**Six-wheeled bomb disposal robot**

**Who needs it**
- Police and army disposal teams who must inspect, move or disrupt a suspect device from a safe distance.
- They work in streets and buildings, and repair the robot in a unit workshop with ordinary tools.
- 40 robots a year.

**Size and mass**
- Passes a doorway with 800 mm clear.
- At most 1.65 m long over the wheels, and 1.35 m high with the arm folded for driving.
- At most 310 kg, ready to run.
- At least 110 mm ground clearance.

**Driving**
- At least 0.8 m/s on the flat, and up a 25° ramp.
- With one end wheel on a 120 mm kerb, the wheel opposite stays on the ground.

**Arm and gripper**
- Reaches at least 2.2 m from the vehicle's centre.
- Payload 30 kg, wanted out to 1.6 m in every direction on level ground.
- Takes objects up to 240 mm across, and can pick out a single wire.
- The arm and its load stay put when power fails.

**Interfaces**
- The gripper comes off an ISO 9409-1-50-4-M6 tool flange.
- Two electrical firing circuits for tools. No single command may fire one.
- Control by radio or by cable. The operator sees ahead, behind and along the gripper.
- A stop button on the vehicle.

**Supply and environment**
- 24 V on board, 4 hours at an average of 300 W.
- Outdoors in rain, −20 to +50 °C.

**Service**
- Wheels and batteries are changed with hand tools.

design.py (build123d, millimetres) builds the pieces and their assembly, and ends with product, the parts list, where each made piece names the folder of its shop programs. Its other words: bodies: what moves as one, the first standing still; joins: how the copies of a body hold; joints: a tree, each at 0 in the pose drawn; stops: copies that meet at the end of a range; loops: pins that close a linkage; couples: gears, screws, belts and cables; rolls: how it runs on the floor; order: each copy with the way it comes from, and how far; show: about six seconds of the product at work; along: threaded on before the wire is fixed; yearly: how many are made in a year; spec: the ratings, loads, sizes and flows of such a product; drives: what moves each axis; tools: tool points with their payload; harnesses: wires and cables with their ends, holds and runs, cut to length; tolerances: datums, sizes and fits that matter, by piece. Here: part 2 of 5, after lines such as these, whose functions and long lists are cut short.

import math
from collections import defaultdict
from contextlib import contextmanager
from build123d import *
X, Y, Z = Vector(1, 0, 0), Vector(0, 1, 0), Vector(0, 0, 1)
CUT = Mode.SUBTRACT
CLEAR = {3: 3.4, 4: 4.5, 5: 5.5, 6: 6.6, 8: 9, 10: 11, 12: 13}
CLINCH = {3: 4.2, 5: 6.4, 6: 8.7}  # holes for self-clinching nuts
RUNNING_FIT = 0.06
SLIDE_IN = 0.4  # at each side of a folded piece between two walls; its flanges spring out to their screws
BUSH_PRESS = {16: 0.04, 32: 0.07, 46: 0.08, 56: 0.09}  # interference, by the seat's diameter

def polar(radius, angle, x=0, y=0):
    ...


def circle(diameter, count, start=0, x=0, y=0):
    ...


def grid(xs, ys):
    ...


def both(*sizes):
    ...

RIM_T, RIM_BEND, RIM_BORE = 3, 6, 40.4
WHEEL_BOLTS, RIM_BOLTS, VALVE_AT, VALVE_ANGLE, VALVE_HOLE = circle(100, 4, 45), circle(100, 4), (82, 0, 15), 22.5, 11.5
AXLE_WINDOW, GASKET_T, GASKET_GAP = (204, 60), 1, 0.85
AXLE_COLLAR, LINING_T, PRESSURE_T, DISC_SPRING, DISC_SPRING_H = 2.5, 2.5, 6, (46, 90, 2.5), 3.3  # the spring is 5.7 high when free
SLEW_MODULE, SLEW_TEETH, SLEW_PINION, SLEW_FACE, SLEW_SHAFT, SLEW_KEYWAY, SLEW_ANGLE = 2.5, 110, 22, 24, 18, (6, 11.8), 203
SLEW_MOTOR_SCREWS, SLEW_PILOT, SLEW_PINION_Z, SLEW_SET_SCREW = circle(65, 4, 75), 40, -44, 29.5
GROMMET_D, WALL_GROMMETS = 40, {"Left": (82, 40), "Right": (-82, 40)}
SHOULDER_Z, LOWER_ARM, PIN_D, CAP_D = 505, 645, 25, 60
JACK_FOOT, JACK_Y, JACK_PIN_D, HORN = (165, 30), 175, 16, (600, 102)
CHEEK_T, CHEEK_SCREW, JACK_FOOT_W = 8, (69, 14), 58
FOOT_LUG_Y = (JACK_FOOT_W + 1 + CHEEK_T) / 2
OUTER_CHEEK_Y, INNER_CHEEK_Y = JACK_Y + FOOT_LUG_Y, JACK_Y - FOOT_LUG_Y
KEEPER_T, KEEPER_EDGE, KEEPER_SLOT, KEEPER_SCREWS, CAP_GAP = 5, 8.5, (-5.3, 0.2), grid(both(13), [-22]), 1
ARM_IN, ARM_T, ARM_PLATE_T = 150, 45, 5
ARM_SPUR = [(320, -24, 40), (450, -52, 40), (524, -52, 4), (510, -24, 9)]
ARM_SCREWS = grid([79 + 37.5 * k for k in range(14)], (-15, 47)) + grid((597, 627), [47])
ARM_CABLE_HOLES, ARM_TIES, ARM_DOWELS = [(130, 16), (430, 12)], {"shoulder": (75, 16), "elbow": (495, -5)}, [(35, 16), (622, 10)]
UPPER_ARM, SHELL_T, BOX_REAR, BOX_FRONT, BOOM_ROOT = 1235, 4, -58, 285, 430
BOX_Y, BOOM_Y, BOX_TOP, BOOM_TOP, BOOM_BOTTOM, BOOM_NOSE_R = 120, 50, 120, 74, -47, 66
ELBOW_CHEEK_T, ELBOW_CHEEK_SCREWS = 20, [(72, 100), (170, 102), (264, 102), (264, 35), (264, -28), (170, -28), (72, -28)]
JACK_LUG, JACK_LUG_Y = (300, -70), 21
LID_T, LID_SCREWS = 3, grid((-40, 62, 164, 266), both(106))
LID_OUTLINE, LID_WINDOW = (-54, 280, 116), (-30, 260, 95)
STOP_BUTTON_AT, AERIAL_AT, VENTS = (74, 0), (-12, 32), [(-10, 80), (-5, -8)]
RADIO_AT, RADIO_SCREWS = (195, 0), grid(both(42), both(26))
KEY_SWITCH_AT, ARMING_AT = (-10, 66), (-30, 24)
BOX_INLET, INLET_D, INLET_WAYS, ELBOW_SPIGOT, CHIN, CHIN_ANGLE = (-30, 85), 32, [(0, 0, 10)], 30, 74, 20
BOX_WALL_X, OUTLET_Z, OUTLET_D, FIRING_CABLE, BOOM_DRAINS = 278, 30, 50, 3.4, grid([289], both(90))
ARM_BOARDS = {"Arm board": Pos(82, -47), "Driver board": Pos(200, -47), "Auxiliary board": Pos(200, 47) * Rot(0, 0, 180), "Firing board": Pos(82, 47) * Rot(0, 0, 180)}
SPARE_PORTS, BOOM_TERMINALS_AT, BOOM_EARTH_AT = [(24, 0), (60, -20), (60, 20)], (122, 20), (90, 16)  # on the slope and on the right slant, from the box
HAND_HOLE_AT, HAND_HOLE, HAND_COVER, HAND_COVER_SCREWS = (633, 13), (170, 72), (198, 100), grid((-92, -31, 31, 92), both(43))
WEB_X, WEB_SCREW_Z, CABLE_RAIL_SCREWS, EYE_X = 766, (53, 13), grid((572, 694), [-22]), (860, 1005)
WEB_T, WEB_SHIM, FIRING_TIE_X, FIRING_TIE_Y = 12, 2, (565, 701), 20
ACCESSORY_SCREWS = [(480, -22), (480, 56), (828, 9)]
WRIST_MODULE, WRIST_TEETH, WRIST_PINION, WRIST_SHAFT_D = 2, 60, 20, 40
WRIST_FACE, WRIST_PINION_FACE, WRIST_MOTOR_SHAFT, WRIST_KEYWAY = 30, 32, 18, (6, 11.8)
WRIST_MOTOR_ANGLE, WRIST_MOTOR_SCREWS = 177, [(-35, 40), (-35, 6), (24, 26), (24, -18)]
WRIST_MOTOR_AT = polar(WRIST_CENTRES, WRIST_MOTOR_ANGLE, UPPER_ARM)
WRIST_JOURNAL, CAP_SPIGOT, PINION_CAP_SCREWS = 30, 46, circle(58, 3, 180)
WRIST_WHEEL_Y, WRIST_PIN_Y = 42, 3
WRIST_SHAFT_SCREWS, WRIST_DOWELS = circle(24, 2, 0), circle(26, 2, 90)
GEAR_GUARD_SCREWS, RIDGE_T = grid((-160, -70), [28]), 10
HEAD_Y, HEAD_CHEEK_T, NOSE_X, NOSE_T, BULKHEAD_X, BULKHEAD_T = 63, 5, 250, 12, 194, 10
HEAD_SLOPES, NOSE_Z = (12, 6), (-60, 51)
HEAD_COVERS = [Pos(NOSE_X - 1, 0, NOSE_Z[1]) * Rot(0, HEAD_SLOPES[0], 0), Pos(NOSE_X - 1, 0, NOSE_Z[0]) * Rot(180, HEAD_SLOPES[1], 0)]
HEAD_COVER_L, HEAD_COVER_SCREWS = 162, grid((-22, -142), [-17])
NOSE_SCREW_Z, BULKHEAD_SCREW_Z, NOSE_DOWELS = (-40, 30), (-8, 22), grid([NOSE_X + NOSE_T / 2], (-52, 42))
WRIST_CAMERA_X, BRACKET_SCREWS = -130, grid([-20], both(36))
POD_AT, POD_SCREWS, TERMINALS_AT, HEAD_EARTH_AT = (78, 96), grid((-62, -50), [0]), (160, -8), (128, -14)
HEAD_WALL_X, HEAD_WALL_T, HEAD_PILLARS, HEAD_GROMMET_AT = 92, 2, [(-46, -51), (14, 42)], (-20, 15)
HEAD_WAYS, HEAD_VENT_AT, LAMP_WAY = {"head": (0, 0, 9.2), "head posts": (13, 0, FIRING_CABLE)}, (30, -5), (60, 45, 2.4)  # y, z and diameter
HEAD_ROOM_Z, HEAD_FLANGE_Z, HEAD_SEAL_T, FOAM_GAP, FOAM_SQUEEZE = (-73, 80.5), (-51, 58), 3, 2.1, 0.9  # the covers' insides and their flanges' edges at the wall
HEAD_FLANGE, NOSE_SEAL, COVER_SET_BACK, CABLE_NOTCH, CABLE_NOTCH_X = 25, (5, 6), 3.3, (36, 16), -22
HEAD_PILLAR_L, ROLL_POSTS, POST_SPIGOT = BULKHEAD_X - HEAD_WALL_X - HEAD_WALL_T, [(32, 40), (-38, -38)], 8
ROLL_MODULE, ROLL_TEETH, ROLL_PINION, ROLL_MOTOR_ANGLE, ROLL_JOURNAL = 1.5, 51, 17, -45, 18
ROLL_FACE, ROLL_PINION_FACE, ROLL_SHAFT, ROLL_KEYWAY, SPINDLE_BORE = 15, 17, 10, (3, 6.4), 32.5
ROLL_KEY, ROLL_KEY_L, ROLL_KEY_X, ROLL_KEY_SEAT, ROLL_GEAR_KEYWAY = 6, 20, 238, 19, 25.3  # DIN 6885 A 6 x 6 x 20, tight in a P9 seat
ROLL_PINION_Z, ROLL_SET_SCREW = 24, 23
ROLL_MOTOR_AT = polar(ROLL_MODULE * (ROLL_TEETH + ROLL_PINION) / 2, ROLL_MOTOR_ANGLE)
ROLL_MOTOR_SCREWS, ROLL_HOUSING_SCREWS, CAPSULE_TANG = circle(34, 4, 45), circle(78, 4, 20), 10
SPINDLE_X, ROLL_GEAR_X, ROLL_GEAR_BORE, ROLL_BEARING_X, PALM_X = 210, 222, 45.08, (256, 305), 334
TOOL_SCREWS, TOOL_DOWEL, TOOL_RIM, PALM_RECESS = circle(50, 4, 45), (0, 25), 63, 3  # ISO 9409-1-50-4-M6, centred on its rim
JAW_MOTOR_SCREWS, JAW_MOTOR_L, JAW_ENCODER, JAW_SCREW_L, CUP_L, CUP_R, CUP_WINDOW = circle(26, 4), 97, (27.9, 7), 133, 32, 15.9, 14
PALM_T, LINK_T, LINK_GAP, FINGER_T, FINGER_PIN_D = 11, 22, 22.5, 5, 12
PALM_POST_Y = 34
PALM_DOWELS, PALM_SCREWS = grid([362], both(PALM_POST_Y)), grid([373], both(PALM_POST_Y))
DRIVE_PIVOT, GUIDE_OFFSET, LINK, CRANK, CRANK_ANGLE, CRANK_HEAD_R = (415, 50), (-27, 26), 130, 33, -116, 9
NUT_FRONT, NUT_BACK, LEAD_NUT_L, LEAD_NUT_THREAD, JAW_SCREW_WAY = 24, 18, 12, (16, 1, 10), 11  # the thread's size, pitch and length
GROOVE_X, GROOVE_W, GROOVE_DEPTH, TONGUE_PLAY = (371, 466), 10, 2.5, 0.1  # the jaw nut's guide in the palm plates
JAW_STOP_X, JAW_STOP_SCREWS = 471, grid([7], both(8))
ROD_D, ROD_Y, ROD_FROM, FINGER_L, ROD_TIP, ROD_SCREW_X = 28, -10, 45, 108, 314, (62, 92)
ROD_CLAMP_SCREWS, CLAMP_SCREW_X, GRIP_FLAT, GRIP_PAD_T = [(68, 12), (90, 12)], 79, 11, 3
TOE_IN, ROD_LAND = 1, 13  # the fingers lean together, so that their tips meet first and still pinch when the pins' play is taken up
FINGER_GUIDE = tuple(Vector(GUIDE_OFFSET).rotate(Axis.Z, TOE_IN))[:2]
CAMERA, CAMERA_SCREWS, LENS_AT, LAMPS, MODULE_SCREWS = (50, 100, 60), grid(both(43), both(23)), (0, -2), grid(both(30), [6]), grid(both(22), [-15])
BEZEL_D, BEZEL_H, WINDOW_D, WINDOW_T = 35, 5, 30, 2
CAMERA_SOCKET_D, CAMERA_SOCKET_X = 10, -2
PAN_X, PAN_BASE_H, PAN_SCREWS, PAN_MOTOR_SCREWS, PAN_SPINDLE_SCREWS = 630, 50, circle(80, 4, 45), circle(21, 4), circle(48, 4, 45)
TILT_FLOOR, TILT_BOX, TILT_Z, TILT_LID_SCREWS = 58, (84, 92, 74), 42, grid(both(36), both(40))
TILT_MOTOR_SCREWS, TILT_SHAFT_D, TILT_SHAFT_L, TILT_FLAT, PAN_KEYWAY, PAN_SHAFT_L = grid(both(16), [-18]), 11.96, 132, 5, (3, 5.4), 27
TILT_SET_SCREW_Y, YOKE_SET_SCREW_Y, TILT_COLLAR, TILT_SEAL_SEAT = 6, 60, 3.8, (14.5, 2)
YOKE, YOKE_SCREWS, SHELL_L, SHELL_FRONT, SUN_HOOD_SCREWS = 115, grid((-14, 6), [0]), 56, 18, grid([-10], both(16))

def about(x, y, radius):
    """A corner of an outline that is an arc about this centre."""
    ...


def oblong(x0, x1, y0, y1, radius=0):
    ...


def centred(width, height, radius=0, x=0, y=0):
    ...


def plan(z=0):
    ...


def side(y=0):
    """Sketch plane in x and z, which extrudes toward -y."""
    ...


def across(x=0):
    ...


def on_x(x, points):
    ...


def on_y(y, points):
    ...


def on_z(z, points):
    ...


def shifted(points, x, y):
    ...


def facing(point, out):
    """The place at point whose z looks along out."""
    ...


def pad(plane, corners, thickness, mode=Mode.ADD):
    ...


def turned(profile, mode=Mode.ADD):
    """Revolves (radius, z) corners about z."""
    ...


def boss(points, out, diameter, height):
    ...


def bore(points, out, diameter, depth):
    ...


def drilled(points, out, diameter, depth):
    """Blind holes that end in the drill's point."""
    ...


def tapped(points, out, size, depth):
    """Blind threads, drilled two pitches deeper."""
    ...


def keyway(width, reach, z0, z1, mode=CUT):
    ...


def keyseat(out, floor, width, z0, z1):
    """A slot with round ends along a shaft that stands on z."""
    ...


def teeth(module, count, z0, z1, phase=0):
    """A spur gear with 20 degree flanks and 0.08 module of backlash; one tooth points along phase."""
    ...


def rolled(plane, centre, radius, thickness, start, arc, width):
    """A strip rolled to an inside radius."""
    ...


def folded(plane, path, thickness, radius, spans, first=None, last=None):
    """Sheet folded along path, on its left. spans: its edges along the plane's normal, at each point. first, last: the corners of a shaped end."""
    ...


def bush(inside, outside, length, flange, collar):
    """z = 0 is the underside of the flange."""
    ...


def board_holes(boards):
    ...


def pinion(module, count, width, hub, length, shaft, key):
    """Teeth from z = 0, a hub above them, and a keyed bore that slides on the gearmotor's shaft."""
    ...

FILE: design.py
def make_slew_pinion():
    with BuildPart() as part:
        pinion(SLEW_MODULE, SLEW_PINION, SLEW_FACE, 35, 35, SLEW_SHAFT, SLEW_KEYWAY)
        bore([(17.5, 0, SLEW_SET_SCREW)], X, 5, 7)
    return part.part


SHOULDER_PIN_ENDS = -10, 2 * FOOT_LUG_Y + CHEEK_T + CAP_GAP


def make_shoulder_pin():
    """Goes in and comes out from outside; z = 0 is the inner cheek's face, where a keeper lies in its slot."""
    r, (tail, end) = PIN_D / 2 - 0.02, SHOULDER_PIN_ENDS
    with BuildPart() as part:
        turned([(0, tail), (r - 1, tail), (r, tail + 1), (r, end - 1), (r - 1, end), (0, end)])
        tapped([(0, 0, end)], Z, 8, 16)
        pad(across(KEEPER_EDGE), oblong(-r, r, *KEEPER_SLOT), r, CUT)
    return part.part


def make_pin_keeper():
    with BuildPart() as part:
        pad(side(KEEPER_T / 2), oblong(-22, 22, -31, -KEEPER_EDGE - 0.2, 3), KEEPER_T)
        bore(on_y(KEEPER_T / 2, KEEPER_SCREWS), Y, CLEAR[5], KEEPER_T)
    return part.part


def make_shoulder_bush():
    """Its collar stands higher than the arm plate's screw heads, which pass behind the outer cheek."""
    return bush(PIN_D, 32, 22, 42, ARM_IN - INNER_CHEEK_Y - CHEEK_T / 2 - 0.4)


def make_pivot_cap():
    r = CAP_D / 2
    with BuildPart() as part:
        turned([(4.5, 0), (r - 0.5, 0), (r, 0.5), (r, 7), (r - 3, 10), (9, 10), (4.5, 5.5)])
    return part.part


def clip_pin(diameter, grip, head, groove, clip):
    """A headed pin with a groove for a DIN 6799 clip."""
    r, end = diameter / 2 - 0.02, grip + clip + 0.25 * diameter + 0.5
    with BuildPart() as part:
        turned([(0, -2.5), (head / 2 - 0.5, -2.5), (head / 2, -2), (head / 2, 0), (r, 0), (r, grip), (groove / 2, grip), (groove / 2, grip + clip), (r, grip + clip),
                (r, end - 0.6), (r - 0.6, end), (0, end)])
    return part.part


FOOT_GRIP, EYE_GRIP, FINGER_GRIP = 2 * FOOT_LUG_Y + CHEEK_T + 0.6, ARM_T + ARM_PLATE_T + 0.6, LINK_GAP + 2 * FINGER_T + 0.4


def make_foot_pin():
    return clip_pin(JACK_PIN_D, FOOT_GRIP, 21, 12, 1.5)


def make_eye_pin():
    return clip_pin(JACK_PIN_D, EYE_GRIP, 21, 12, 1.5)


# ---------------------------------------------------------------- lower arms

def lower_arm(hand):
    """A channel that opens outward, toward hand x y, under its side plate; y = 0 is its inner face."""
    out, top = Y * hand, hand * ARM_T
    with BuildPart() as part:
        pad(side(), [about(0, 0, 33), (60, -24, 40), *ARM_SPUR, (560, -24, 40), about(LOWER_ARM, 0, 33), about(*HORN, 20), (535, 56, 12), (50, 56, 30)], -top)
        pad(side(top), oblong(500, 680, 58, 140), hand * (ARM_T - CHEEK_T), CUT)
        pad(side(top), oblong(45, 600, -7, 39, 12), hand * (ARM_T - CHEEK_T), CUT)
        bore([(0, top, 0)], out, 32, ARM_T)
        bore([(LOWER_ARM, top, 0)], out, PIN_D, ARM_T)
        bore(on_y(0, [HORN]), -out, JACK_PIN_D, CHEEK_T)
        tapped(on_y(top, ARM_SCREWS), out, 5, 10)
        drilled(on_y(top, ARM_DOWELS), out, 6, 13)
        bore([(LOWER_ARM, top / 2, -34)], -Z, 8, 24)  # set screw
        if hand < 0:
            for x, z in ARM_CABLE_HOLES:
                pad(side(), centred(70, 31, 14, x, z), CHEEK_T, CUT)
    return part.part


def make_right_lower_arm():
    return lower_arm(1)


def make_left_lower_arm():
    return lower_arm(-1)


def make_arm_plate():
    y = ARM_PLATE_T / 2
    with BuildPart() as part:
        pad(side(y), [about(0, 0, 36), (60, -30, 40), (560, -30, 40), about(LOWER_ARM, 0, 36), about(*HORN, 22), (530, 62, 20), (50, 62, 30)], ARM_PLATE_T)
        bore([(0, y, 0)], Y, 32.4, ARM_PLATE_T)
        bore([(LOWER_ARM, y, 0)], Y, PIN_D + 0.4, ARM_PLATE_T)
        bore(on_y(y, [HORN]), Y, JACK_PIN_D, ARM_PLATE_T)
        bore(on_y(y, ARM_SCREWS), Y, CLEAR[5] + 0.3, ARM_PLATE_T)
        bore(on_y(y, ARM_DOWELS), Y, 6, ARM_PLATE_T)
    return part.part


def make_elbow_shaft():
    r, half = PIN_D / 2 - 0.02, ARM_IN + ARM_T + ARM_PLATE_T
    with BuildPart() as part:
        turned([(0, -half), (r - 1, -half), (r, 1 - half), (r, half - 1), (r - 1, half), (0, half)])
        for end in (-1, 1):
            tapped([(0, 0, end * half)], Z * end, 8, 16)
    return part.part


ELBOW_COLLAR, ELBOW_BORE = ARM_IN - BOX_Y - ELBOW_CHEEK_T - 0.4, PIN_D + 0.03


def make_elbow_bush():
    """Pressed into the cheek; its nose enters the boom's side, so that the cheek's screws carry no shear. The pair is bored in line on the finished boom."""
    r, seat, nose, end = ELBOW_BORE / 2, (32 + BUSH_PRESS[32]) / 2, (ELBOW_SPIGOT - RUNNING_FIT) / 2, -ELBOW_CHEEK_T - SHELL_T - 1
    with BuildPart() as part:
        turned([(r + 1, end), (nose - 0.5, end), (nose, end + 0.5), (nose, -19), (seat, -18), (seat, 0), (24, 0), (24, ELBOW_COLLAR - 1), (23, ELBOW_COLLAR),
                (r + 1, ELBOW_COLLAR), (r, ELBOW_COLLAR - 1), (r, end + 1)])
    return part.part


# ---------------------------------------------------------------- upper arm

BOOM_FLOOR, BOOM_ROOF, BOX_ROOF, BOOM_IN = BOOM_BOTTOM + SHELL_T, BOOM_TOP - SHELL_T, BOX_TOP - SHELL_T, BOOM_Y - SHELL_T
CHIN_X = UPPER_ARM - (BOOM_NOSE_R + BOOM_FLOOR * math.cos(math.radians(CHIN_ANGLE))) / math.sin(math.radians(CHIN_ANGLE))
BOOM_SLANT = Plane(facing((BOX_FRONT, -BOX_Y, 0), (BOX_Y - BOOM_Y, BOX_FRONT - BOOM_ROOT, 0)))
BOOM_SLOPE = Plane(facing((BOX_FRONT + 3, 0, BOX_ROOF), (BOX_TOP - BOOM_TOP, 0, BOOM_ROOT - BOX_FRONT))).offset(SHELL_T)


def boom_side(hand):
    """One plate from the back of the elbow box to the wrist, on the left (1) or right (-1)."""
    box, boom = (hand * (y - SHELL_T * (hand > 0)) for y in (BOX_Y, BOOM_Y))
    tall, low, out = (BOOM_FLOOR, BOX_ROOF), (BOOM_FLOOR, BOOM_ROOF), Y * hand
    nose = [(CHIN_X - UPPER_ARM, BOOM_FLOOR), about(0, 0, BOOM_NOSE_R), (-30, BOOM_ROOF)]
    with BuildPart() as part:
        folded(plan(), [(BOX_REAR, box), (BOX_FRONT, box), (BOOM_ROOT, boom), (UPPER_ARM, boom)], SHELL_T, 6, [tall, tall, low, low], last=nose)
        bore([(0, hand * BOX_Y, 0)], out, ELBOW_SPIGOT, SHELL_T)
        bore(on_y(hand * BOX_Y, ELBOW_CHEEK_SCREWS), out, CLINCH[6], SHELL_T)
        bore([(UPPER_ARM, hand * BOOM_Y, 0)], out, 58.3, SHELL_T)
        bore(on_y(hand * BOOM_Y, grid([WEB_X], WEB_SCREW_Z)), out, CLEAR[6], SHELL_T)
        if hand < 0:
            bore(on_y(-BOOM_Y, CABLE_RAIL_SCREWS), out, CLEAR[6], SHELL_T)
            bore(on_y(-BOOM_Y, ACCESSORY_SCREWS), out, 6, SHELL_T)
            bore(on_y(-BOOM_Y, shifted(WRIST_MOTOR_SCREWS, *WRIST_MOTOR_AT)), out, CLEAR[8], SHELL_T)
            bore(on_y(-BOOM_Y, [WRIST_MOTOR_AT]), out, 8, SHELL_T)  # centres the gearmotor, in line with the pinion cap
            for at, size in ((BOOM_TERMINALS_AT, 16), (BOOM_EARTH_AT, 6)):
                bore([BOOM_SLANT.from_local_coords(at)], BOOM_SLANT.z_dir, size, SHELL_T)
        else:
            bore(on_y(BOOM_Y, [WRIST_MOTOR_AT]), out, CAP_SPIGOT, SHELL_T)  # the pinion goes in here
            bore(on_y(BOOM_Y, shifted(PINION_CAP_SCREWS, *WRIST_MOTOR_AT) + shifted(HAND_COVER_SCREWS, *HAND_HOLE_AT)), out, 4, SHELL_T)
            pad(side(BOOM_Y), centred(*HAND_HOLE, 25, *HAND_HOLE_AT), SHELL_T, CUT)
    return part.part


def make_right_boom_side():
    return boom_side(-1)


def make_left_boom_side():
    return boom_side(1)


def hand_cover_blank(thickness):
    pad(plan(), centred(*HAND_COVER, 6), thickness)
    bore(on_z(0, HAND_COVER_SCREWS), -Z, CLEAR[4] + 0.3, thickness)


def make_hand_cover():
    """Opens on the cable rail and the head's plugs."""
    with BuildPart() as part:
        hand_cover_blank(2)
    return part.part


def make_hand_gasket():
    with BuildPart() as part:
        hand_cover_blank(GASKET_T)
        pad(plan(), centred(*HAND_HOLE, 25), GASKET_T, CUT)
    return part.part


PAN_GLANDS = grid([470], both(20))


def make_boom_top():
    wide, narrow = (-BOX_Y, BOX_Y), (-BOOM_Y, BOOM_Y)
    x0, x1, y = LID_WINDOW
    with BuildPart() as part:
        folded(side(), [(BOX_REAR, BOX_ROOF), (BOX_FRONT + 3, BOX_ROOF), (BOOM_ROOT + 3, BOOM_ROOF), (UPPER_ARM - 30, BOOM_ROOF)], SHELL_T, 6, [wide, wide, narrow, narrow])
        pad(plan(BOX_ROOF), oblong(x0, x1, -y, y, 10), SHELL_T, CUT)
        bore(on_z(BOX_TOP, LID_SCREWS), Z, 4, SHELL_T)
        bore([(PAN_X, 0, BOOM_TOP)], Z, 40, SHELL_T)
        bore(on_z(BOOM_TOP, shifted(PAN_SCREWS, PAN_X, 0) + shifted(GEAR_GUARD_SCREWS, UPPER_ARM, 0)), Z, 4, SHELL_T)
        bore(on_z(BOOM_TOP, PAN_GLANDS), Z, 12, SHELL_T)
        bore([BOOM_SLOPE.from_local_coords(p) for p in SPARE_PORTS], BOOM_SLOPE.z_dir, 12, SHELL_T)
        bore([(WEB_X, 0, BOOM_TOP)], Z, CLEAR[6], SHELL_T)
    return part.part


def make_boom_floor():
    """Its end is folded down under the wrist gears."""
    wide, narrow = (-BOX_Y, BOX_Y), (-BOOM_Y, BOOM_Y)
    with BuildPart() as part:
        folded(side(), [polar(CHIN, -CHIN_ANGLE, CHIN_X), *grid((CHIN_X, BOOM_ROOT, BOX_FRONT, BOX_REAR), [0])], SHELL_T, 6, [narrow, narrow, narrow, wide, wide])
        bore(board_holes(ARM_BOARDS.values()), Z, 3, SHELL_T)
        bore(on_z(0, [BOX_INLET]), Z, INLET_D, SHELL_T)
        bore(on_z(0, BOOM_DRAINS), Z, 8, SHELL_T)
        pad(Plane(Pos(CHIN_X, 0, 0) * Rot(0, CHIN_ANGLE, 0)), oblong(CHIN - 42, CHIN + 10, -44, -4, 8), -SHELL_T, CUT)  # for the head's harness and firing cable
    return part.part


def make_box_back():
    y = BOX_Y - SHELL_T
    with BuildPart() as part:
        pad(across(), oblong(-y, y, BOOM_FLOOR, BOX_ROOF), SHELL_T)
        bore(on_x(0, [KEY_SWITCH_AT]), -X, 22.3, SHELL_T)
        bore(on_x(0, [ARMING_AT]), -X, 12, SHELL_T)
    return part.part


def make_box_wall():
    """Carries the elbow jack's thrust from the floor to the sides, and shuts the boards off from the open boom."""
    y = BOX_Y - SHELL_T
    with BuildPart() as part:
        pad(across(), oblong(-y, y, BOOM_FLOOR, BOX_ROOF), SHELL_T)
        bore([(0, 0, OUTLET_Z)], -X, OUTLET_D, SHELL_T)
    return part.part


def make_rating_plate():
    with BuildPart() as part:
        pad(plan(), centred(104, 32, 2), 1)
    return part.part


def make_lid():
    x0, x1, y = LID_OUTLINE
    with BuildPart() as part:
        pad(plan(), oblong(x0, x1, -y, y, 8), LID_T)
        bore(on_z(0, LID_SCREWS + shifted(RADIO_SCREWS, *RADIO_AT)), -Z, CLEAR[4] + 0.3, LID_T)
        bore(on_z(0, [STOP_BUTTON_AT]), -Z, 22.3, LID_T)  # IEC 60947-5-1 panel hole
        bore(on_z(0, [AERIAL_AT]), -Z, 16.3, LID_T)
        bore(on_z(0, VENTS), -Z, 12, LID_T)
    return part.part


def make_lid_gasket():
    with BuildPart() as part:
        for (x0, x1, y), mode in ((LID_OUTLINE, Mode.ADD), (LID_WINDOW, CUT)):
            pad(plan(), oblong(x0, x1, -y, y, 10), GASKET_T, mode)
        bore(on_z(0, LID_SCREWS), -Z, CLEAR[4] + 0.3, GASKET_T)
    return part.part


def elbow_cheek(hand):
    """Pocketed on the side of the box; y = 0 lies against it."""
    out, top = Y * hand, hand * ELBOW_CHEEK_T
    with BuildPart() as part:
        pad(side(), [about(0, 0, 54), (280, BOOM_BOTTOM, 8), (280, BOX_TOP - 2, 8), (62, BOX_TOP - 2, 12)], -top)
        pad(side(), oblong(85, 250, -14, 88, 15), -hand * (ELBOW_CHEEK_T - 6), CUT)
        bore([(0, top, 0)], out, 32, ELBOW_CHEEK_T)
        bore(on_y(top, ELBOW_CHEEK_SCREWS), out, CLEAR[6], ELBOW_CHEEK_T)
    return part.part


def make_right_elbow_cheek():
    return elbow_cheek(-1)


def make_left_elbow_cheek():
    return elbow_cheek(1)


def make_jack_lug():
    rise = BOOM_BOTTOM - JACK_LUG[1]
    with BuildPart() as part:
        pad(side(CHEEK_T / 2), [(-110, rise), (-110, rise - 6), about(0, 0, 20), (110, rise - 6), (110, rise)], CHEEK_T)
        bore([(0, CHEEK_T / 2, 0)], Y, JACK_PIN_D, CHEEK_T)
    return part.part


def make_lashing_eye():
    with BuildPart() as part:
        pad(side(), [about(0, 0, 17), (14, 44, 8), (-14, 44, 8)], SHELL_T)
        bore([(0, 0, 0)], Y, 23, SHELL_T)
    return part.part


def make_boom_web():
    """Slides in with room all round; it is then drawn to the roof and the right side, and shimmed on the left."""
    left = BOOM_IN - WEB_SHIM
    with BuildPart() as part:
        pad(across(-WEB_T / 2), oblong(-BOOM_IN, left, BOOM_FLOOR + 3, BOOM_ROOF, 8), WEB_T)
        pad(across(-WEB_T / 2), oblong(-26, 24, -28, 52, 14), WEB_T, CUT)
        bore([(0, 0, BOOM_ROOF)], Z, 6, 20)
        for y, out in ((-BOOM_IN, -Y), (left, Y)):
            tapped(on_y(y, grid([0], WEB_SCREW_Z)), out, 6, 14)
    return part.part


def make_web_shim():
    """Cut from the sheet, 0.5 to 3 thick, that fills the gap left by the welded box."""
    with BuildPart() as part:
        pad(side(), oblong(-WEB_T, WEB_T, WEB_SCREW_Z[1] - 9, WEB_SCREW_Z[0] + 9, 3), WEB_SHIM)
        bore(on_y(0, grid([0], WEB_SCREW_Z)), Y, CLEAR[8], WEB_SHIM)
    return part.part


def make_cable_rail():
    """The harnesses in the boom are tied to it."""
    (x0, z), (x1, _) = CABLE_RAIL_SCREWS
    with BuildPart() as part:
        pad(plan(z - 6), oblong(x0 - 12, x1 + 12, 0, 26, 3), 12)
        pad(plan(z - 6), oblong(x0 + 12, x1 - 12, -8, 14, 6), 12, CUT)
        tapped(on_y(0, CABLE_RAIL_SCREWS), -Y, 6, 14)
    return part.part


def make_wrist_boss():
    with BuildPart() as part:
        turned([(23, 0), (28.5, 0), (29, 0.5), (29, SHELL_T), (32, SHELL_T), (32, 13), (31, 14), (23.5, 14), (23, 13.5)])
    return part.part


def make_wrist_shaft():
    r = WRIST_SHAFT_D / 2 - 0.02
    with BuildPart() as part:
        turned([(0, -HEAD_Y), (r - 1, -HEAD_Y), (r, 1 - HEAD_Y), (r, HEAD_Y - 1), (r - 1, HEAD_Y), (0, HEAD_Y)])
        bore([(r, 0, -WRIST_PIN_Y)], X, 10, WRIST_SHAFT_D)
        for end in (-1, 1):
            tapped(on_z(end * HEAD_Y, WRIST_SHAFT_SCREWS), Z * end, 8, 14)
            drilled(on_z(end * HEAD_Y, WRIST_DOWELS), Z * end, 8, 17)
    return part.part


def make_wrist_wheel():
    r = WRIST_SHAFT_D / 2
    with BuildPart() as part:
        teeth(WRIST_MODULE, WRIST_TEETH, 0, WRIST_FACE)
        boss([(0, 0, WRIST_FACE)], Z, 60, 19)
        turned([(0, 0), (r + 0.5, 0), (r, 0.5), (r, 48.5), (r + 0.5, 49), (0, 49)], CUT)
        bore([(30, 0, WRIST_WHEEL_Y - WRIST_PIN_Y)], X, 10, 60)
    return part.part


def make_wrist_pinion():
    """Its hub runs in the pinion cap, which takes most of the tooth force off the gearmotor."""
    with BuildPart() as part:
        pinion(WRIST_MODULE, WRIST_PINION, WRIST_PINION_FACE, WRIST_JOURNAL - RUNNING_FIT, 44, WRIST_MOTOR_SHAFT, WRIST_KEYWAY)
    return part.part


def make_pinion_cap():
    r, spigot = WRIST_JOURNAL / 2, CAP_SPIGOT / 2 - 0.02
    with BuildPart() as part:
        turned([(r + 0.5, -6), (spigot - 0.5, -6), (spigot, -5.5), (spigot, 0), (35, 0), (35, 4.5), (34.5, 5), (r + 0.5, 5), (r, 4.5), (r, -5.5)])
        bore(on_z(5, PINION_CAP_SCREWS), Z, CLEAR[4], 5)
    return part.part


def make_wrist_bush():
    return bush(WRIST_SHAFT_D, 46, 14, 56, 2.5)


def make_gear_guard():
    with BuildPart() as part:
        pad(plan(BOOM_TOP), [(0, 4), (0, BOOM_Y), (-175, BOOM_Y, 6), (-175, 4, 6)], 2)
        rolled(side(BOOM_Y), (0, 0), BOOM_TOP, 2, 90, -178, BOOM_Y - 4)
        bore(on_z(BOOM_TOP, GEAR_GUARD_SCREWS), -Z, CLEAR[4] + 0.3, 2)
    return part.part


def make_guard_ridge():  # its front stays under the raised head
    with BuildPart() as part:
        pad(side(), [(-175, 0), (-10, 0), (-26, 11, 20), (-104, 11, 20), (-122, 22, 20), (-170, 22, 6)], RIDGE_T)
    return part.part


def make_guard_wall():
    """Keeps fingers and leads from the inner side of the wrist gears."""
    with BuildPart() as part:
        pad(side(6), [about(0, 0, BOOM_TOP), (-29, BOOM_TOP), (-29, BOOM_ROOF - 1), (-125, BOOM_ROOF - 1), (-125, 53), (-42, 53), (-36, 33), (-52, -33), (-62, -46), (-4, -67),
                      (-4, -BOOM_TOP)], 2)
        pad(side(6), [about(0, 0, 33), (-70, 33), (-70, -33)], 2, CUT)
    return part.part


# ---------------------------------------------------------------- head

HEAD_COVER_HOLES = [(p.X, p.Z) for cover in HEAD_COVERS for x, z in HEAD_COVER_SCREWS for p in [(cover * Pos(x, 0, z)).position]]
HEAD_FRAME_HOLES = grid([NOSE_X + NOSE_T / 2], NOSE_SCREW_Z) + grid([BULKHEAD_X + BULKHEAD_T / 2], BULKHEAD_SCREW_Z)
POD_WIRE_X = -36


def head_cheek(with_terminals):
    with BuildPart() as part:
        pad(side(), [about(0, 0, 88), (NOSE_X + NOSE_T + 2, -61, 3), (NOSE_X + NOSE_T + 2, 52, 3), (82, 90, 4), (79, 112, 6), (0, 116, 30), (-66, 84, 60)], HEAD_CHEEK_T)
        bore(on_y(0, WRIST_SHAFT_SCREWS), Y, CLEAR[8], HEAD_CHEEK_T)
        bore(on_y(0, WRIST_DOWELS), Y, 8, HEAD_CHEEK_T)
        bore(on_y(0, NOSE_DOWELS), Y, 6, HEAD_CHEEK_T)
        bore(on_y(0, HEAD_COVER_HOLES + HEAD_FRAME_HOLES), Y, CLEAR[5] + 0.3, HEAD_CHEEK_T)
        bore(on_y(0, shifted(POD_SCREWS, *POD_AT)), Y, 4, HEAD_CHEEK_T)
        bore([(POD_AT[0] + POD_WIRE_X, 0, POD_AT[1])], Y, 11, HEAD_CHEEK_T)
        if with_terminals:
            bore(on_y(0, [TERMINALS_AT]), Y, 16.3, HEAD_CHEEK_T)
            bore(on_y(0, [HEAD_EARTH_AT]), Y, 5, HEAD_CHEEK_T)
    return part.part


def make_right_head_cheek():
    return head_cheek(True)


def make_left_head_cheek():
    return head_cheek(False)


HEAD_FLANGE_Y = HEAD_Y - GASKET_GAP - 3


def flange_side(slope):
    """The flat of a cover's flange; its front edge lies square to the roll axis."""
    knee, front = -7, -COVER_SET_BACK
    return [(-HEAD_COVER_L, knee), (-HEAD_COVER_L, -HEAD_FLANGE), (front + (HEAD_FLANGE + knee) * math.tan(math.radians(slope)), -HEAD_FLANGE), (front, knee)]


def head_cover(slope, with_camera):
    y, edge = HEAD_FLANGE_Y, [(0, x) for x, _ in flange_side(slope)[1:3]]
    with BuildPart() as part:
        folded(across(), [(-y, -HEAD_FLANGE), (-y, -3), (y, -3), (y, -HEAD_FLANGE)], 3, 4, (-HEAD_COVER_L, -COVER_SET_BACK), first=edge[::-1], last=edge)
        bore(on_y(HEAD_Y, HEAD_COVER_SCREWS), Y, CLINCH[5], 2 * HEAD_Y)
        if with_camera:
            bore(on_z(0, shifted(BRACKET_SCREWS, WRIST_CAMERA_X, 0)), Z, CLINCH[5], 3)
            pad(plan(-3), centred(*CABLE_NOTCH, 5, -HEAD_COVER_L), 3, CUT)
    return part.part


def make_head_top():
    return head_cover(HEAD_SLOPES[0], True)


def make_head_bottom():
    return head_cover(HEAD_SLOPES[1], False)


def make_flange_gasket():
    """Between a cover's flange and the cheek."""
    with BuildPart() as part:
        pad(side(GASKET_T / 2), flange_side(HEAD_SLOPES[0]), GASKET_T)
        bore(on_y(GASKET_T / 2, HEAD_COVER_SCREWS), Y, CLEAR[5], GASKET_T)
    return part.part


def head_room(grown, ear_top=HEAD_FLANGE_Z[1]):
    """The opening between the covers and the cheeks."""
    y, ear, low, high, r = HEAD_FLANGE_Y + grown, HEAD_Y + grown, HEAD_FLANGE_Z[0] - grown, ear_top + grown, 4 + grown
    half = [(y, HEAD_ROOM_Z[0] - grown, r), (y, low), (ear, low), (ear, high), (y, high), (y, HEAD_ROOM_Z[1] + grown, r)]
    return half + [(-c[0], *c[1:]) for c in half[::-1]]


def make_head_wall():
    """Shuts the back of the head, which breathes through a membrane."""
    with BuildPart() as part:
        pad(across(), head_room(-FOAM_GAP, LAMP_WAY[1] - 3), HEAD_WALL_T)
        bore(on_x(0, HEAD_PILLARS + [HEAD_VENT_AT]), -X, CLEAR[5] + 0.3, HEAD_WALL_T)
        bore(on_x(0, [HEAD_GROMMET_AT]), -X, GROMMET_D, HEAD_WALL_T)
    return part.part

def make_head_seal():
    """Closed-cell foam, bonded round the wall's face; the cheeks and covers squeeze its rim, and the lamps' wires are threaded through it."""
    y, z, way = LAMP_WAY
    with BuildPart() as part:
        pad(across(), head_room(FOAM_SQUEEZE), HEAD_SEAL_T)
        pad(across(), oblong(-53, 53, HEAD_ROOM_Z[0] + 10, HEAD_ROOM_Z[1] - 10, 4), HEAD_SEAL_T, CUT)
        bore(on_x(0, grid(both(y), [z])), -X, way, HEAD_SEAL_T)
    return part.part


def make_nose_plate():
    with BuildPart() as part:
        pad(across(), oblong(-HEAD_Y, HEAD_Y, *NOSE_Z), NOSE_T)
        bore([(0, 0, 0)], -X, 64, NOSE_T)
        bore(on_x(0, [ROLL_MOTOR_AT]), -X, ROLL_JOURNAL + 2, 10)
        bore(on_x(0, ROLL_HOUSING_SCREWS), -X, CLEAR[5], NOSE_T)
        drilled(on_x(0, ROLL_POSTS), -X, POST_SPIGOT, 8.5)
        for hand in (-1, 1):
            tapped(on_y(hand * HEAD_Y, grid([NOSE_T / 2], NOSE_SCREW_Z)), Y * hand, 5, 13)
            drilled(on_y(hand * HEAD_Y, shifted(NOSE_DOWELS, -NOSE_X, 0)), Y * hand, 6, 13)
    return part.part


def make_bulkhead():
    """Carries the roll gearmotor; the slip ring's tang lies loosely in its slot."""
    half = [(54, -61, 5), (58, -38), (HEAD_Y, -38), (HEAD_Y, 32), (54, 32), (40, 52, 5)]
    with BuildPart() as part:
        pad(across(), half + [(-c[0], *c[1:]) for c in half[::-1]], BULKHEAD_T)
        bore([(0, 0, 0)], -X, 24, BULKHEAD_T)
        pad(across(), centred(CAPSULE_TANG + 0.6, 17, 2, 0, 8.5), BULKHEAD_T, CUT)
        bore(on_x(0, ROLL_POSTS), -X, POST_SPIGOT, BULKHEAD_T)
        bore(on_x(0, HEAD_PILLARS), -X, 5, BULKHEAD_T)
        bore(on_x(0, [ROLL_MOTOR_AT]), -X, 22, BULKHEAD_T)
        bore(on_x(0, shifted(ROLL_MOTOR_SCREWS, *ROLL_MOTOR_AT)), -X, CLEAR[4], BULKHEAD_T)
        for hand in (-1, 1):
            tapped(on_y(hand * HEAD_Y, grid([BULKHEAD_T / 2], BULKHEAD_SCREW_Z)), Y * hand, 5, 13)
    return part.part


def make_roll_post():
    """Pressed into the nose plate at z = 0; it lines the gearmotor's bulkhead up with the pinion's bush."""
    tight, free, gap = POST_SPIGOT / 2 + 0.015, POST_SPIGOT / 2 - 0.015, NOSE_X - BULKHEAD_X - BULKHEAD_T
    with BuildPart() as part:
        turned([(0, -7.5), (tight - 0.5, -7.5), (tight, -7), (tight, 0), (6, 0), (6, gap), (free, gap), (free, gap + 8), (free - 1, gap + 9), (0, gap + 9)])
    return part.part


def make_lamp_pod():
    """On each ear of the head; x = 0 is its front, and its two sides are alike."""
    with BuildPart() as part:
        pad(side(12), [(0, -13, 2), (0, 14, 3), (-70, 14, 10), (-70, -13, 10)], 24)
        bore([(0, 0, 0)], X, 16, 22)
        bore([(0, 0, 0)], X, 8, -POD_WIRE_X)
        bore(on_y(12, POD_SCREWS), Y, CLEAR[4], 24)
        bore([(POD_WIRE_X, 12, 0)], Y, 12, 24)
    return part.part


def make_camera_bracket():
    with BuildPart() as part:
        folded(side(), [(-30, 0), (0, 0), (0, CAMERA[2] + 6)], 3, 4, (-CAMERA[1] / 2, CAMERA[1] / 2))
        bore(on_z(3, BRACKET_SCREWS), Z, CLEAR[5], 3)
        bore(on_x(0, shifted(CAMERA_SCREWS, 0, CAMERA[2] / 2 + 6)), X, CLEAR[4], 3)
        bore([(0, 0, CAMERA[2] / 2 + 6)], X, 15, 3)
        pad(plan(), centred(*CABLE_NOTCH, 5, -HEAD_COVER_L - WRIST_CAMERA_X), 3, CUT)
    return part.part


def make_roll_housing():
    """z = 0 lies on the nose plate; seats for two 6809 bearings and a lip seal. Its shoulders stand 0.1 closer than the spacer is long, so the locknut can't load the balls."""
    rear, front = (x - NOSE_X - NOSE_T for x in ROLL_BEARING_X)
    seat = 57.98 / 2
    with BuildPart() as part:
        turned([(29.5, rear), (31.5, rear), (31.97, rear + 0.5), (31.97, 0), (47, 0), (47, 22), (44, 25), (44, 52), (38, 58), (33, 58), (32.5, 57.5), (32.5, front + 7), (seat, front + 7),
                (seat, front), (27.5, front), (27.5, rear + 7.1), (seat, rear + 7.1), (seat, rear + 0.5)])
        tapped(on_z(0, ROLL_HOUSING_SCREWS), -Z, 5, 11)
    return part.part


ROLL_KEY_ENDS = [ROLL_KEY_X - SPINDLE_X + z for z in both(ROLL_KEY_L / 2)]


def make_roll_spindle():
    """Houses the jaw motor; its back end is threaded M45 x 1.5 for a KM9 locknut."""
    shoulder, face, r, journal = ROLL_BEARING_X[1] + 7 - SPINDLE_X, PALM_X - SPINDLE_X, SPINDLE_BORE / 2, 45.01 / 2
    rim = TOOL_RIM / 2 - 0.02
    with BuildPart() as part:
        turned([(r + 0.5, 0), (21.3, 0), (22.5, 1.2), (22.5, 12), (21.3, 12), (21.3, 16), (journal, 16), (journal, shoulder), (24.5, shoulder), (25, shoulder + 1), (25, face - 13.5),
                (rim - 0.5, face - 13.5), (rim, face - 13), (rim, face - 0.5), (rim - 0.5, face), (r + 0.5, face), (r, face - 0.5), (r, 0.5)])
        tapped(on_z(face, TOOL_SCREWS), Z, 6, 9.7)
        drilled(on_z(face, [TOOL_DOWEL]), Z, 6, 8)
        keyseat(X, ROLL_KEY_SEAT, ROLL_KEY, *ROLL_KEY_ENDS)
    return part.part


def make_roll_spacer():
    """Takes the locknut's force from one inner ring to the other; its belly keeps it near the middle of the housing until the spindle goes in."""
    r, length = ROLL_GEAR_BORE / 2, ROLL_BEARING_X[1] - ROLL_BEARING_X[0] - 7
    with BuildPart() as part:
        turned([(r + 0.5, 0), (24.9, 0), (27, 4), (27, length - 4), (24.9, length), (r + 0.5, length), (r, length - 0.5), (r, 0.5)])
    return part.part


def make_roll_gear():
    length = ROLL_BEARING_X[0] - ROLL_GEAR_X
    with BuildPart() as part:
        teeth(ROLL_MODULE, ROLL_TEETH, 0, ROLL_FACE)
        turned([(0, ROLL_FACE), (31, ROLL_FACE), (31, length - 3), (24.5, length - 3), (24.5, length), (0, length)])
        turned([(0, 0), (23, 0), (ROLL_GEAR_BORE / 2, 0.5), (ROLL_GEAR_BORE / 2, length - 0.5), (23, length), (0, length)], CUT)
        keyway(ROLL_KEY, ROLL_GEAR_KEYWAY, 0, length)
    return part.part


def make_roll_pinion():
    """Its hub runs in a bush in the nose plate."""
    with BuildPart() as part:
        pinion(ROLL_MODULE, ROLL_PINION, ROLL_PINION_FACE, ROLL_JOURNAL - RUNNING_FIT, 38, ROLL_SHAFT, ROLL_KEYWAY)
        bore([(0, -ROLL_JOURNAL / 2, ROLL_SET_SCREW)], -Y, 4, 6)
    return part.part


# ---------------------------------------------------------------- gripper

def make_palm():
    """z = 0 lies on the spindle; the palm plates are dowelled and screwed to its two posts."""
    with BuildPart() as part:
        boss([(0, 0, -PALM_RECESS)], Z, 88, PALM_RECESS + PALM_T)
        bore([(0, 0, -PALM_RECESS)], -Z, TOOL_RIM, PALM_RECESS)
        for y in both(PALM_POST_Y):
            pad(plan(), centred(14, LINK_GAP, 2, y), 45)
        bore(on_z(0, TOOL_SCREWS), -Z, CLEAR[6], PALM_T)
        bore(on_z(0, [TOOL_DOWEL]), -Z, 6.1, PALM_T)  # the rim centres it, and the dowel only clocks it
        bore(on_z(0, JAW_MOTOR_SCREWS), -Z, CLEAR[3], PALM_T)
        bore([(0, 0, 0)], -Z, 16.5, PALM_T)
        for holes, size in ((PALM_SCREWS, 5), (PALM_DOWELS, 6)):
            bore([(y, LINK_GAP / 2, x - PALM_X) for x, y in holes], Y, size, LINK_GAP)
    return part.part


def make_palm_plate():
    """Notched behind, so that the gripper comes off its flange in one piece; z = 0 is its inner face, with the jaw nut's groove."""
    (x, y), (dx, dy) = DRIVE_PIVOT, GUIDE_OFFSET
    half = [(362, 25, 3), (355, 26, 2), (355, 45, 3), about(x + dx, y + dy, 11), (x + 22, y + 10, 20), (490, 26, 16)]
    with BuildPart() as part:
        pad(plan(), half + [(c[0], -c[1], *c[2:]) for c in half[::-1]], FINGER_T)
        bore(on_z(0, PALM_SCREWS + shifted(JAW_STOP_SCREWS, JAW_STOP_X, 0)), -Z, CLEAR[5], FINGER_T)
        bore(on_z(0, PALM_DOWELS), -Z, 6, FINGER_T)
        bore(on_z(0, grid([x], both(y)) + grid([x + dx], both(y + dy))), -Z, FINGER_PIN_D, FINGER_T)
        pad(plan(), oblong(*GROOVE_X, *both(GROOVE_W / 2), 3.5), GROOVE_DEPTH, CUT)
    return part.part


def make_jaw_nut():
    """Slides between the palm plates, with the lead nut screwed into its front; the drive links' cranks lie in its two notches.
    Its tongues run in the plates' grooves, so that a load on one finger alone doesn't bend the screw."""
    notch, (size, pitch, length) = CRANK_HEAD_R + 0.05, LEAD_NUT_THREAD
    with BuildPart() as part:
        pad(plan(-LINK_T / 2), oblong(-NUT_BACK, NUT_FRONT, -26, 26, 2), LINK_T)
        pad(plan(-LINK_T / 2 - GROOVE_DEPTH), oblong(-NUT_BACK, NUT_FRONT, *both((GROOVE_W - TONGUE_PLAY) / 2), 1), LINK_T + 2 * GROOVE_DEPTH)
        for hand in (-1, 1):
            pad(plan(-LINK_T / 2), centred(2 * notch, 40, 6, 0, hand * 27.6), LINK_T, CUT)
        bore([(NUT_FRONT, 0, 0)], X, JAW_SCREW_WAY, NUT_FRONT + NUT_BACK)
        drilled([(NUT_FRONT, 0, 0)], X, size - pitch, length + 4)
        bore([(NUT_FRONT, 0, 0)], X, size, length + 2)
    return part.part


def make_jaw_stop():
    """Between the palm plates; the lead nut meets it while the cranks are still in their notches."""
    with BuildPart() as part:
        pad(plan(-LINK_GAP / 2), oblong(0, 14, -15, 15, 2), LINK_GAP)
        bore(on_z(LINK_GAP / 2, JAW_STOP_SCREWS), Z, 5, LINK_GAP)
    return part.part


def make_motor_cup():
    """Bonded on the jaw motor's back at z = 0, and carries the slip ring; the leads are soldered through its windows."""
    r = JAW_ENCODER[0] / 2 + 0.05
    with BuildPart() as part:
        turned([(r + 0.4, 0), (CUP_R, 0), (CUP_R, CUP_L - 1), (CUP_R - 1, CUP_L), (5.4, CUP_L), (5, CUP_L - 0.4), (5, CUP_L - 5), (r, CUP_L - 5), (r, 0.4)])
        bore([(CUP_R, 0, CUP_L / 2)], X, CUP_WINDOW, 2 * CUP_R)
    return part.part


def finger_link(with_crank):
    eye, head = 10, polar(CRANK, CRANK_ANGLE)
    with BuildPart() as part:
        with BuildSketch(plan(-LINK_T / 2)) as sketch:
            with Locations((LINK / 2, 0)):
                SlotCenterToCenter(LINK, 2 * eye)
            if with_crank:
                Polygon(polar(8, CRANK_ANGLE + 90), polar(8, CRANK_ANGLE - 90), polar(3.8, CRANK_ANGLE - 90, *head), polar(3.8, CRANK_ANGLE + 90, *head), align=None)
                with Locations(head):
                    Circle(CRANK_HEAD_R)
                necks = [polar(eye, CRANK_ANGLE + angle) for angle in both(45)] + [polar(-CRANK_HEAD_R, CRANK_ANGLE + angle, *head) for angle in both(32)]
                fillet([sketch.vertices().sort_by_distance(p)[0] for p in necks], 3.5)
        extrude(amount=LINK_T)
        bore(on_z(LINK_T / 2, grid((0, LINK), [0])), Z, FINGER_PIN_D, LINK_T)
    return part.part


def make_drive_link():
    return finger_link(True)


def make_guide_link():
    return finger_link(False)


def make_finger_plate():
    edge = ROD_Y - GRIP_FLAT
    with BuildPart() as part:
        pad(plan(), [about(*FINGER_GUIDE, 11), about(0, 0, 11), (22, -10, 6), (36, edge, 6), (FINGER_L, edge), (FINGER_L, 14, 8), (55, 32, 40)], FINGER_T)
        bore(on_z(0, [(0, 0), FINGER_GUIDE]), -Z, FINGER_PIN_D, FINGER_T)
        bore(on_z(0, grid(ROD_SCREW_X, [ROD_Y])), -Z, CLEAR[8], FINGER_T)
        bore(on_z(0, ROD_CLAMP_SCREWS), -Z, CLEAR[5], FINGER_T)
    return part.part


def make_rod_clamp():
    """Between the finger plates, behind the rod; its screw takes the rod's play up."""
    back = ROD_Y + ROD_D / 2
    with BuildPart() as part:
        pad(plan(-LINK_GAP / 2), oblong(58, FINGER_L, back + 0.5, back + 19, 2), LINK_GAP)
        bore(on_z(LINK_GAP / 2, ROD_CLAMP_SCREWS), Z, 5, LINK_GAP)
        bore([(CLAMP_SCREW_X, back + 19, 0)], Y, 6, 19)
    return part.part


def make_finger_rod():
    with BuildPart() as part:
        boss([(ROD_FROM, 0, 0)], X, ROD_D, ROD_TIP - ROD_FROM)
        for z in (LINK_GAP / 2, -LINK_GAP / 2 - 10):
            pad(plan(z), oblong(ROD_FROM, FINGER_L + 0.5, -ROD_D, ROD_D), 10, CUT)
        pad(side(-GRIP_FLAT), oblong(ROD_FROM, FINGER_L + 0.5, -ROD_D, ROD_D), 10, CUT)  # under the grip pad
        pad(side(-ROD_LAND), oblong(FINGER_L, ROD_TIP, -ROD_D, ROD_D), 10, CUT)
        bore(on_z(LINK_GAP / 2, grid(ROD_SCREW_X, [0])), Z, 8, LINK_GAP)
    return part.part


def make_finger_pin():
    return clip_pin(FINGER_PIN_D, FINGER_GRIP, 17, 9, 1.3)


# ---------------------------------------------------------------- cameras

def make_camera_housing():
    """Looks along x, and is open at the back."""
    depth, width, height = CAMERA
    with BuildPart() as part:
        pad(across(), centred(width, height, 6), depth)
        pad(across(), centred(width - 10, height - 10, 22), depth - 5, CUT)
        boss(on_x(depth, [LENS_AT]), X, BEZEL_D, BEZEL_H)
        bore(on_x(depth + BEZEL_H, [LENS_AT]), X, 24.5, BEZEL_H + 5)
        bore(on_x(depth + BEZEL_H, [LENS_AT]), X, WINDOW_D + 0.4, WINDOW_T + 0.3)
        bore(on_x(depth, LAMPS), X, 22, 5)
        bore(on_x(depth, MODULE_SCREWS), X, CLEAR[3], 5)
        tapped(on_x(0, CAMERA_SCREWS), -X, 4, 10)
    return part.part


def camera_gasket_blank():
    pad(across(), centred(*CAMERA[1:], 6), GASKET_T)
    bore(on_x(0, CAMERA_SCREWS), -X, CLEAR[4], GASKET_T)


def make_camera_gasket():
    """Shuts the housing's back, and is stretched round the module's socket."""
    with BuildPart() as part:
        camera_gasket_blank()
        bore([(0, 0, 0)], -X, CAMERA_SOCKET_D - 0.8, GASKET_T)
    return part.part


def make_shell_gasket():
    with BuildPart() as part:
        camera_gasket_blank()
        pad(across(), centred(CAMERA[1] - 10, CAMERA[2] - 10, 22), GASKET_T, CUT)
    return part.part


def make_camera_shell():
    """The back half of the pan-tilt camera; x = 0 meets the housing."""
    _, width, height = CAMERA
    with BuildPart() as part:
        pad(across(-SHELL_L), centred(width, height, 6), SHELL_L)
        pad(across(8 - SHELL_L), centred(width - 14, height - 10, 22), SHELL_L, CUT)
        bore(on_x(0, CAMERA_SCREWS), X, CLEAR[4], SHELL_L)
        bore(on_x(-SHELL_L, CAMERA_SCREWS), -X, 8.2, SHELL_L - 22)
        bore([(-SHELL_L, 0, 0)], -X, 12, 8)
        bore(on_y(width / 2, shifted(YOKE_SCREWS, -SHELL_FRONT, 0)), Y, 5, width)
        bore(on_z(height / 2, SUN_HOOD_SCREWS), Z, 4, 6)
    return part.part


def make_sun_hood():
    y, top = CAMERA[1] / 2 + SLIDE_IN, CAMERA[2] / 2
    with BuildPart() as part:
        folded(across(), [(-y, top - 16), (-y, top), (y, top), (y, top - 16)], 2, 3, (-18, CAMERA[0] + 14))
        bore(on_z(top, SUN_HOOD_SCREWS), -Z, CLEAR[4] + 0.3, 2)
    return part.part


def make_pan_base():
    with BuildPart() as part:
        turned([(30, 0), (48.5, 0), (49, 0.5), (49, PAN_BASE_H - 4), (45, PAN_BASE_H), (24, PAN_BASE_H), (23.49, PAN_BASE_H - 0.5), (23.49, PAN_BASE_H - 12), (21, PAN_BASE_H - 12),
                (21, 32), (7.1, 32), (7.1, 27), (30, 27)])  # bores
        bore(on_z(0, PAN_SCREWS), -Z, CLEAR[4], 20)
        bore(on_z(32, PAN_MOTOR_SCREWS), Z, CLEAR[3], 5)
        bore(on_z(PAN_BASE_H, PAN_SCREWS), Z, 8.2, PAN_BASE_H - 16)
    return part.part


def make_pan_spindle():
    """z = 0 rests on the inner ring of the 6005 bearing."""
    top, journal = TILT_FLOOR - PAN_BASE_H, 25.01 / 2
    with BuildPart() as part:
        turned([(4.5, -13), (12, -13), (journal, -12.5), (journal, 0), (15.5, 0), (15.5, 1), (33.5, 1), (34, 1.5), (34, top - 0.5), (33.5, top), (4, top), (4, -12.5)])
        keyway(*PAN_KEYWAY, -13, top)
        bore(on_z(top, PAN_SPINDLE_SCREWS), Z, 4, top - 1)
    return part.part


def make_tilt_housing():
    length, width, height = TILT_BOX
    with BuildPart() as part:
        pad(plan(), centred(length, width, 8), height)
        pad(plan(5), centred(length - 10, width - 12, 16), height, CUT)
        bore(on_z(0, PAN_SPINDLE_SCREWS), -Z, CLEAR[4], 5)
        bore([(0, 0, 0)], -Z, CLEAR[3], 5)  # for the screw into the pan motor's shaft
        tapped(on_z(height, TILT_LID_SCREWS), Z, 4, 10)
        bore([(0, width / 2, TILT_Z)], Y, 16, width)
        bore(on_y(width / 2, shifted(TILT_MOTOR_SCREWS, 0, TILT_Z)), Y, CLEAR[4], 6)
        bore([(-length / 2, -15, 30)], -X, 12, 5)
    return part.part


def make_tilt_lid():
    with BuildPart() as part:
        pad(plan(), centred(*TILT_BOX[:2], 8), 3)
        pad(plan(), centred(76, 84, 30), 26)
        pad(plan(), centred(64, 72, 24), 21, CUT)
        bore(on_z(0, TILT_LID_SCREWS), -Z, CLEAR[4], 3)
    return part.part


def make_tilt_gasket():
    length, width, _ = TILT_BOX
    with BuildPart() as part:
        pad(plan(), centred(length, width, 8), GASKET_T)
        pad(plan(), centred(length - 10, width - 12, 16), GASKET_T, CUT)
        bore(on_z(0, TILT_LID_SCREWS), -Z, CLEAR[4], GASKET_T)
    return part.part


def make_tilt_bush():
    """An O-ring lies in its collar, behind the yoke arm."""
    r, floor = TILT_SEAL_SEAT[0] / 2, TILT_COLLAR - TILT_SEAL_SEAT[1]
    with BuildPart() as part:
        add(bush(12, 16, 6, 22, TILT_COLLAR))
        turned([(0, floor), (r, floor), (r, TILT_COLLAR - 0.4), (r + 0.4, TILT_COLLAR), (0, TILT_COLLAR)], CUT)
    return part.part


YOKE_FLATS, DRIVE_FLAT = [sorted((end * (YOKE_SET_SCREW_Y - 5), end * (TILT_SHAFT_L / 2 + 1))) for end in (-1, 1)], [z - TILT_SET_SCREW_Y for z in both(5)]


def make_tilt_shaft():
    """Round where it passes the bushes; short flats take the set screws of the gearmotor and the yoke."""
    r, half = TILT_SHAFT_D / 2, TILT_SHAFT_L / 2
    with BuildPart() as part:
        turned([(0, -half), (r - 0.5, -half), (r, 0.5 - half), (r, half - 0.5), (r - 0.5, half), (0, half)])
        for z0, z1 in YOKE_FLATS:
            pad(plan(z0), oblong(TILT_FLAT, 2 * r, -r, r), z1 - z0, CUT)
        pad(plan(DRIVE_FLAT[0]), oblong(-r, r, TILT_FLAT, 2 * r), DRIVE_FLAT[1] - DRIVE_FLAT[0], CUT)
    return part.part


def yoke_arm(hand):
    out = Y * hand
    with BuildPart() as part:
        pad(side(), [about(0, 0, 29), (16, YOKE + 12, 8), (-24, YOKE + 12, 8)], -hand * 5)
        boss([(0, 0, 0)], out, 54, 17)
        bore([(0, hand * 17, 0)], out, 38, 2)
        bore([(0, 0, 0)], -out, 12, 17)
        bore([(27, hand * 10, 0)], X, 6, 23)
        bore(on_y(0, shifted(YOKE_SCREWS, 0, YOKE)), -out, CLEAR[5], 5)
    return part.part


def make_right_yoke_arm():
    return yoke_arm(-1)


def make_left_yoke_arm():
    return yoke_arm(1)


# ---------------------------------------------------------------- bought parts

SCREW_STANDARDS = {"Button": "ISO7380", "Sealing": "ISO7380", "Cap": "ISO4762", "Countersunk": "ISO10642", "Hexagon": "ISO4017", "Set": "ISO4026"}


def make_screw(kind, size, length):
    r, key = size / 2, {3: 2, 4: 2.5, 5: 3, 6: 4, 8: 5}.get(size)
    shank = [(0, -length), (r - 0.1 * size, -length), (r, 0.1 * size - length)]
    with BuildPart() as part:
        if kind in ("Button", "Sealing"):  # the O-ring in the groove under a sealing head is left out
            head, top = {3: 5.7, 4: 7.6, 5: 9.5, 6: 10.5, 8: 14}[size] / 2, 0.55 * size
            turned(shank + [(r, 0), (head, 0), (head, 0.25 * top), (0.75 * head, 0.72 * top), (0.45 * head, top), (0, top)])
        elif kind == "Cap":
            head, top, key = {3: 5.5, 4: 7, 5: 8.5, 6: 10, 8: 13}[size] / 2, size, {3: 2.5, 4: 3, 5: 4, 6: 5, 8: 6}[size]
            turned(shank + [(r, 0), (head, 0), (head, top), (0, top)])
        elif kind == "Countersunk":
            top = 0
            turned(shank + [(r, -0.62 * size), (1.12 * size, 0), (0, 0)])
        else:
            top = 0
            turned(shank + [(r, 0), (0, 0)])
        if kind == "Hexagon":
            pad(plan(), hexagon({6: 10, 12: 18}[size]), {6: 4, 12: 7.5}[size])
        else:
            pad(plan(top), hexagon(r if kind == "Set" else key), -0.4 * size, CUT)
    return part.part


def hexagon(flats):
    return circle(flats / math.cos(math.radians(30)), 6)


def make_ring(inside, outside, width):  # balls, cages and lips are left out
    """Bearing rings, spacers, sleeves and lip seals."""
    with BuildPart() as part:
        turned(oblong(inside / 2, outside / 2, 0, width))
    return part.part


def make_clip(inside, outside, width, gap):
    with BuildPart() as part:
        turned(oblong(inside / 2, outside / 2, 0, width))
        keyway(gap, outside, 0, width)
    return part.part


def make_clinch_nut(size, outside, height):
    with BuildPart() as part:
        turned([(size / 2, -0.9), (CLINCH[size] / 2, -0.9), (CLINCH[size] / 2, 0), (outside / 2, 0), (outside / 2, height), (size / 2, height)])
    return part.part


def make_rim_nut():
    with BuildPart() as part:
        pad(plan(), hexagon(13), 6.8)
        turned([(0, 6.8), (6.1, 6.8), (5.2, 9.2), (0, 9.2)])
        bore([(0, 0, 0)], -Z, 8, 9.2)
    return part.part


def make_rim_seal():
    """Lies in the vee between the rim's halves."""
    with BuildPart() as part:
        Torus(77, 2)
    return part.part


def make_tilt_seal():
    with BuildPart() as part:
        Torus(6.75, 0.75)
    return part.part


def make_disc_spring():
    """As it sits, with its rim on z = 0."""
    inside, outside, thickness = DISC_SPRING
    with BuildPart() as part:
        turned([(inside / 2, DISC_SPRING_H - thickness), (outside / 2 - 1, 0), (outside / 2, 0), (outside / 2, thickness), (inside / 2 + 1, DISC_SPRING_H), (inside / 2, DISC_SPRING_H)])
    return part.part


def make_roll_key():
    with BuildPart() as part:
        with BuildSketch():
            SlotOverall(ROLL_KEY_L, ROLL_KEY)
        extrude(amount=ROLL_KEY)
    return part.part


def make_nose_seal():
    """On the nose plate's back; the covers' front edges sink into it."""
    (width, thickness), (low, high) = NOSE_SEAL, NOSE_Z
    with BuildPart() as part:
        pad(across(-thickness), oblong(-HEAD_Y, HEAD_Y, low, high), thickness)
        pad(across(-thickness), oblong(width - HEAD_Y, HEAD_Y - width, low + width, high - width), thickness, CUT)
    return part.part


def make_notch_grommet():
    """Fills the notch in the head's top and the camera bracket, and is slit to its way."""
    length, width = CABLE_NOTCH[0] / 2, CABLE_NOTCH[1] / 2
    with BuildPart() as part:
        pad(plan(-3), [(0, -width), (length, -width, 5), (length, width, 5), (0, width)], 6)
        bore([(CABLE_NOTCH_X + WRIST_CAMERA_X + HEAD_COVER_L, 0, 3)], Z, 3.9, 6)
    return part.part


def make_valve():
    r = VALVE_HOLE / 2 + 0.7
    with BuildPart() as part:
        turned([(0, -6), (7, -6), (8.5, -3), (7.5, -0.2), (r, -0.2), (r, RIM_T + 0.2), (7, RIM_T + 0.2), (5.5, 7), (4, 14), (4.8, 14), (4.8, 25, 1), (0, 25)])
    return part.part
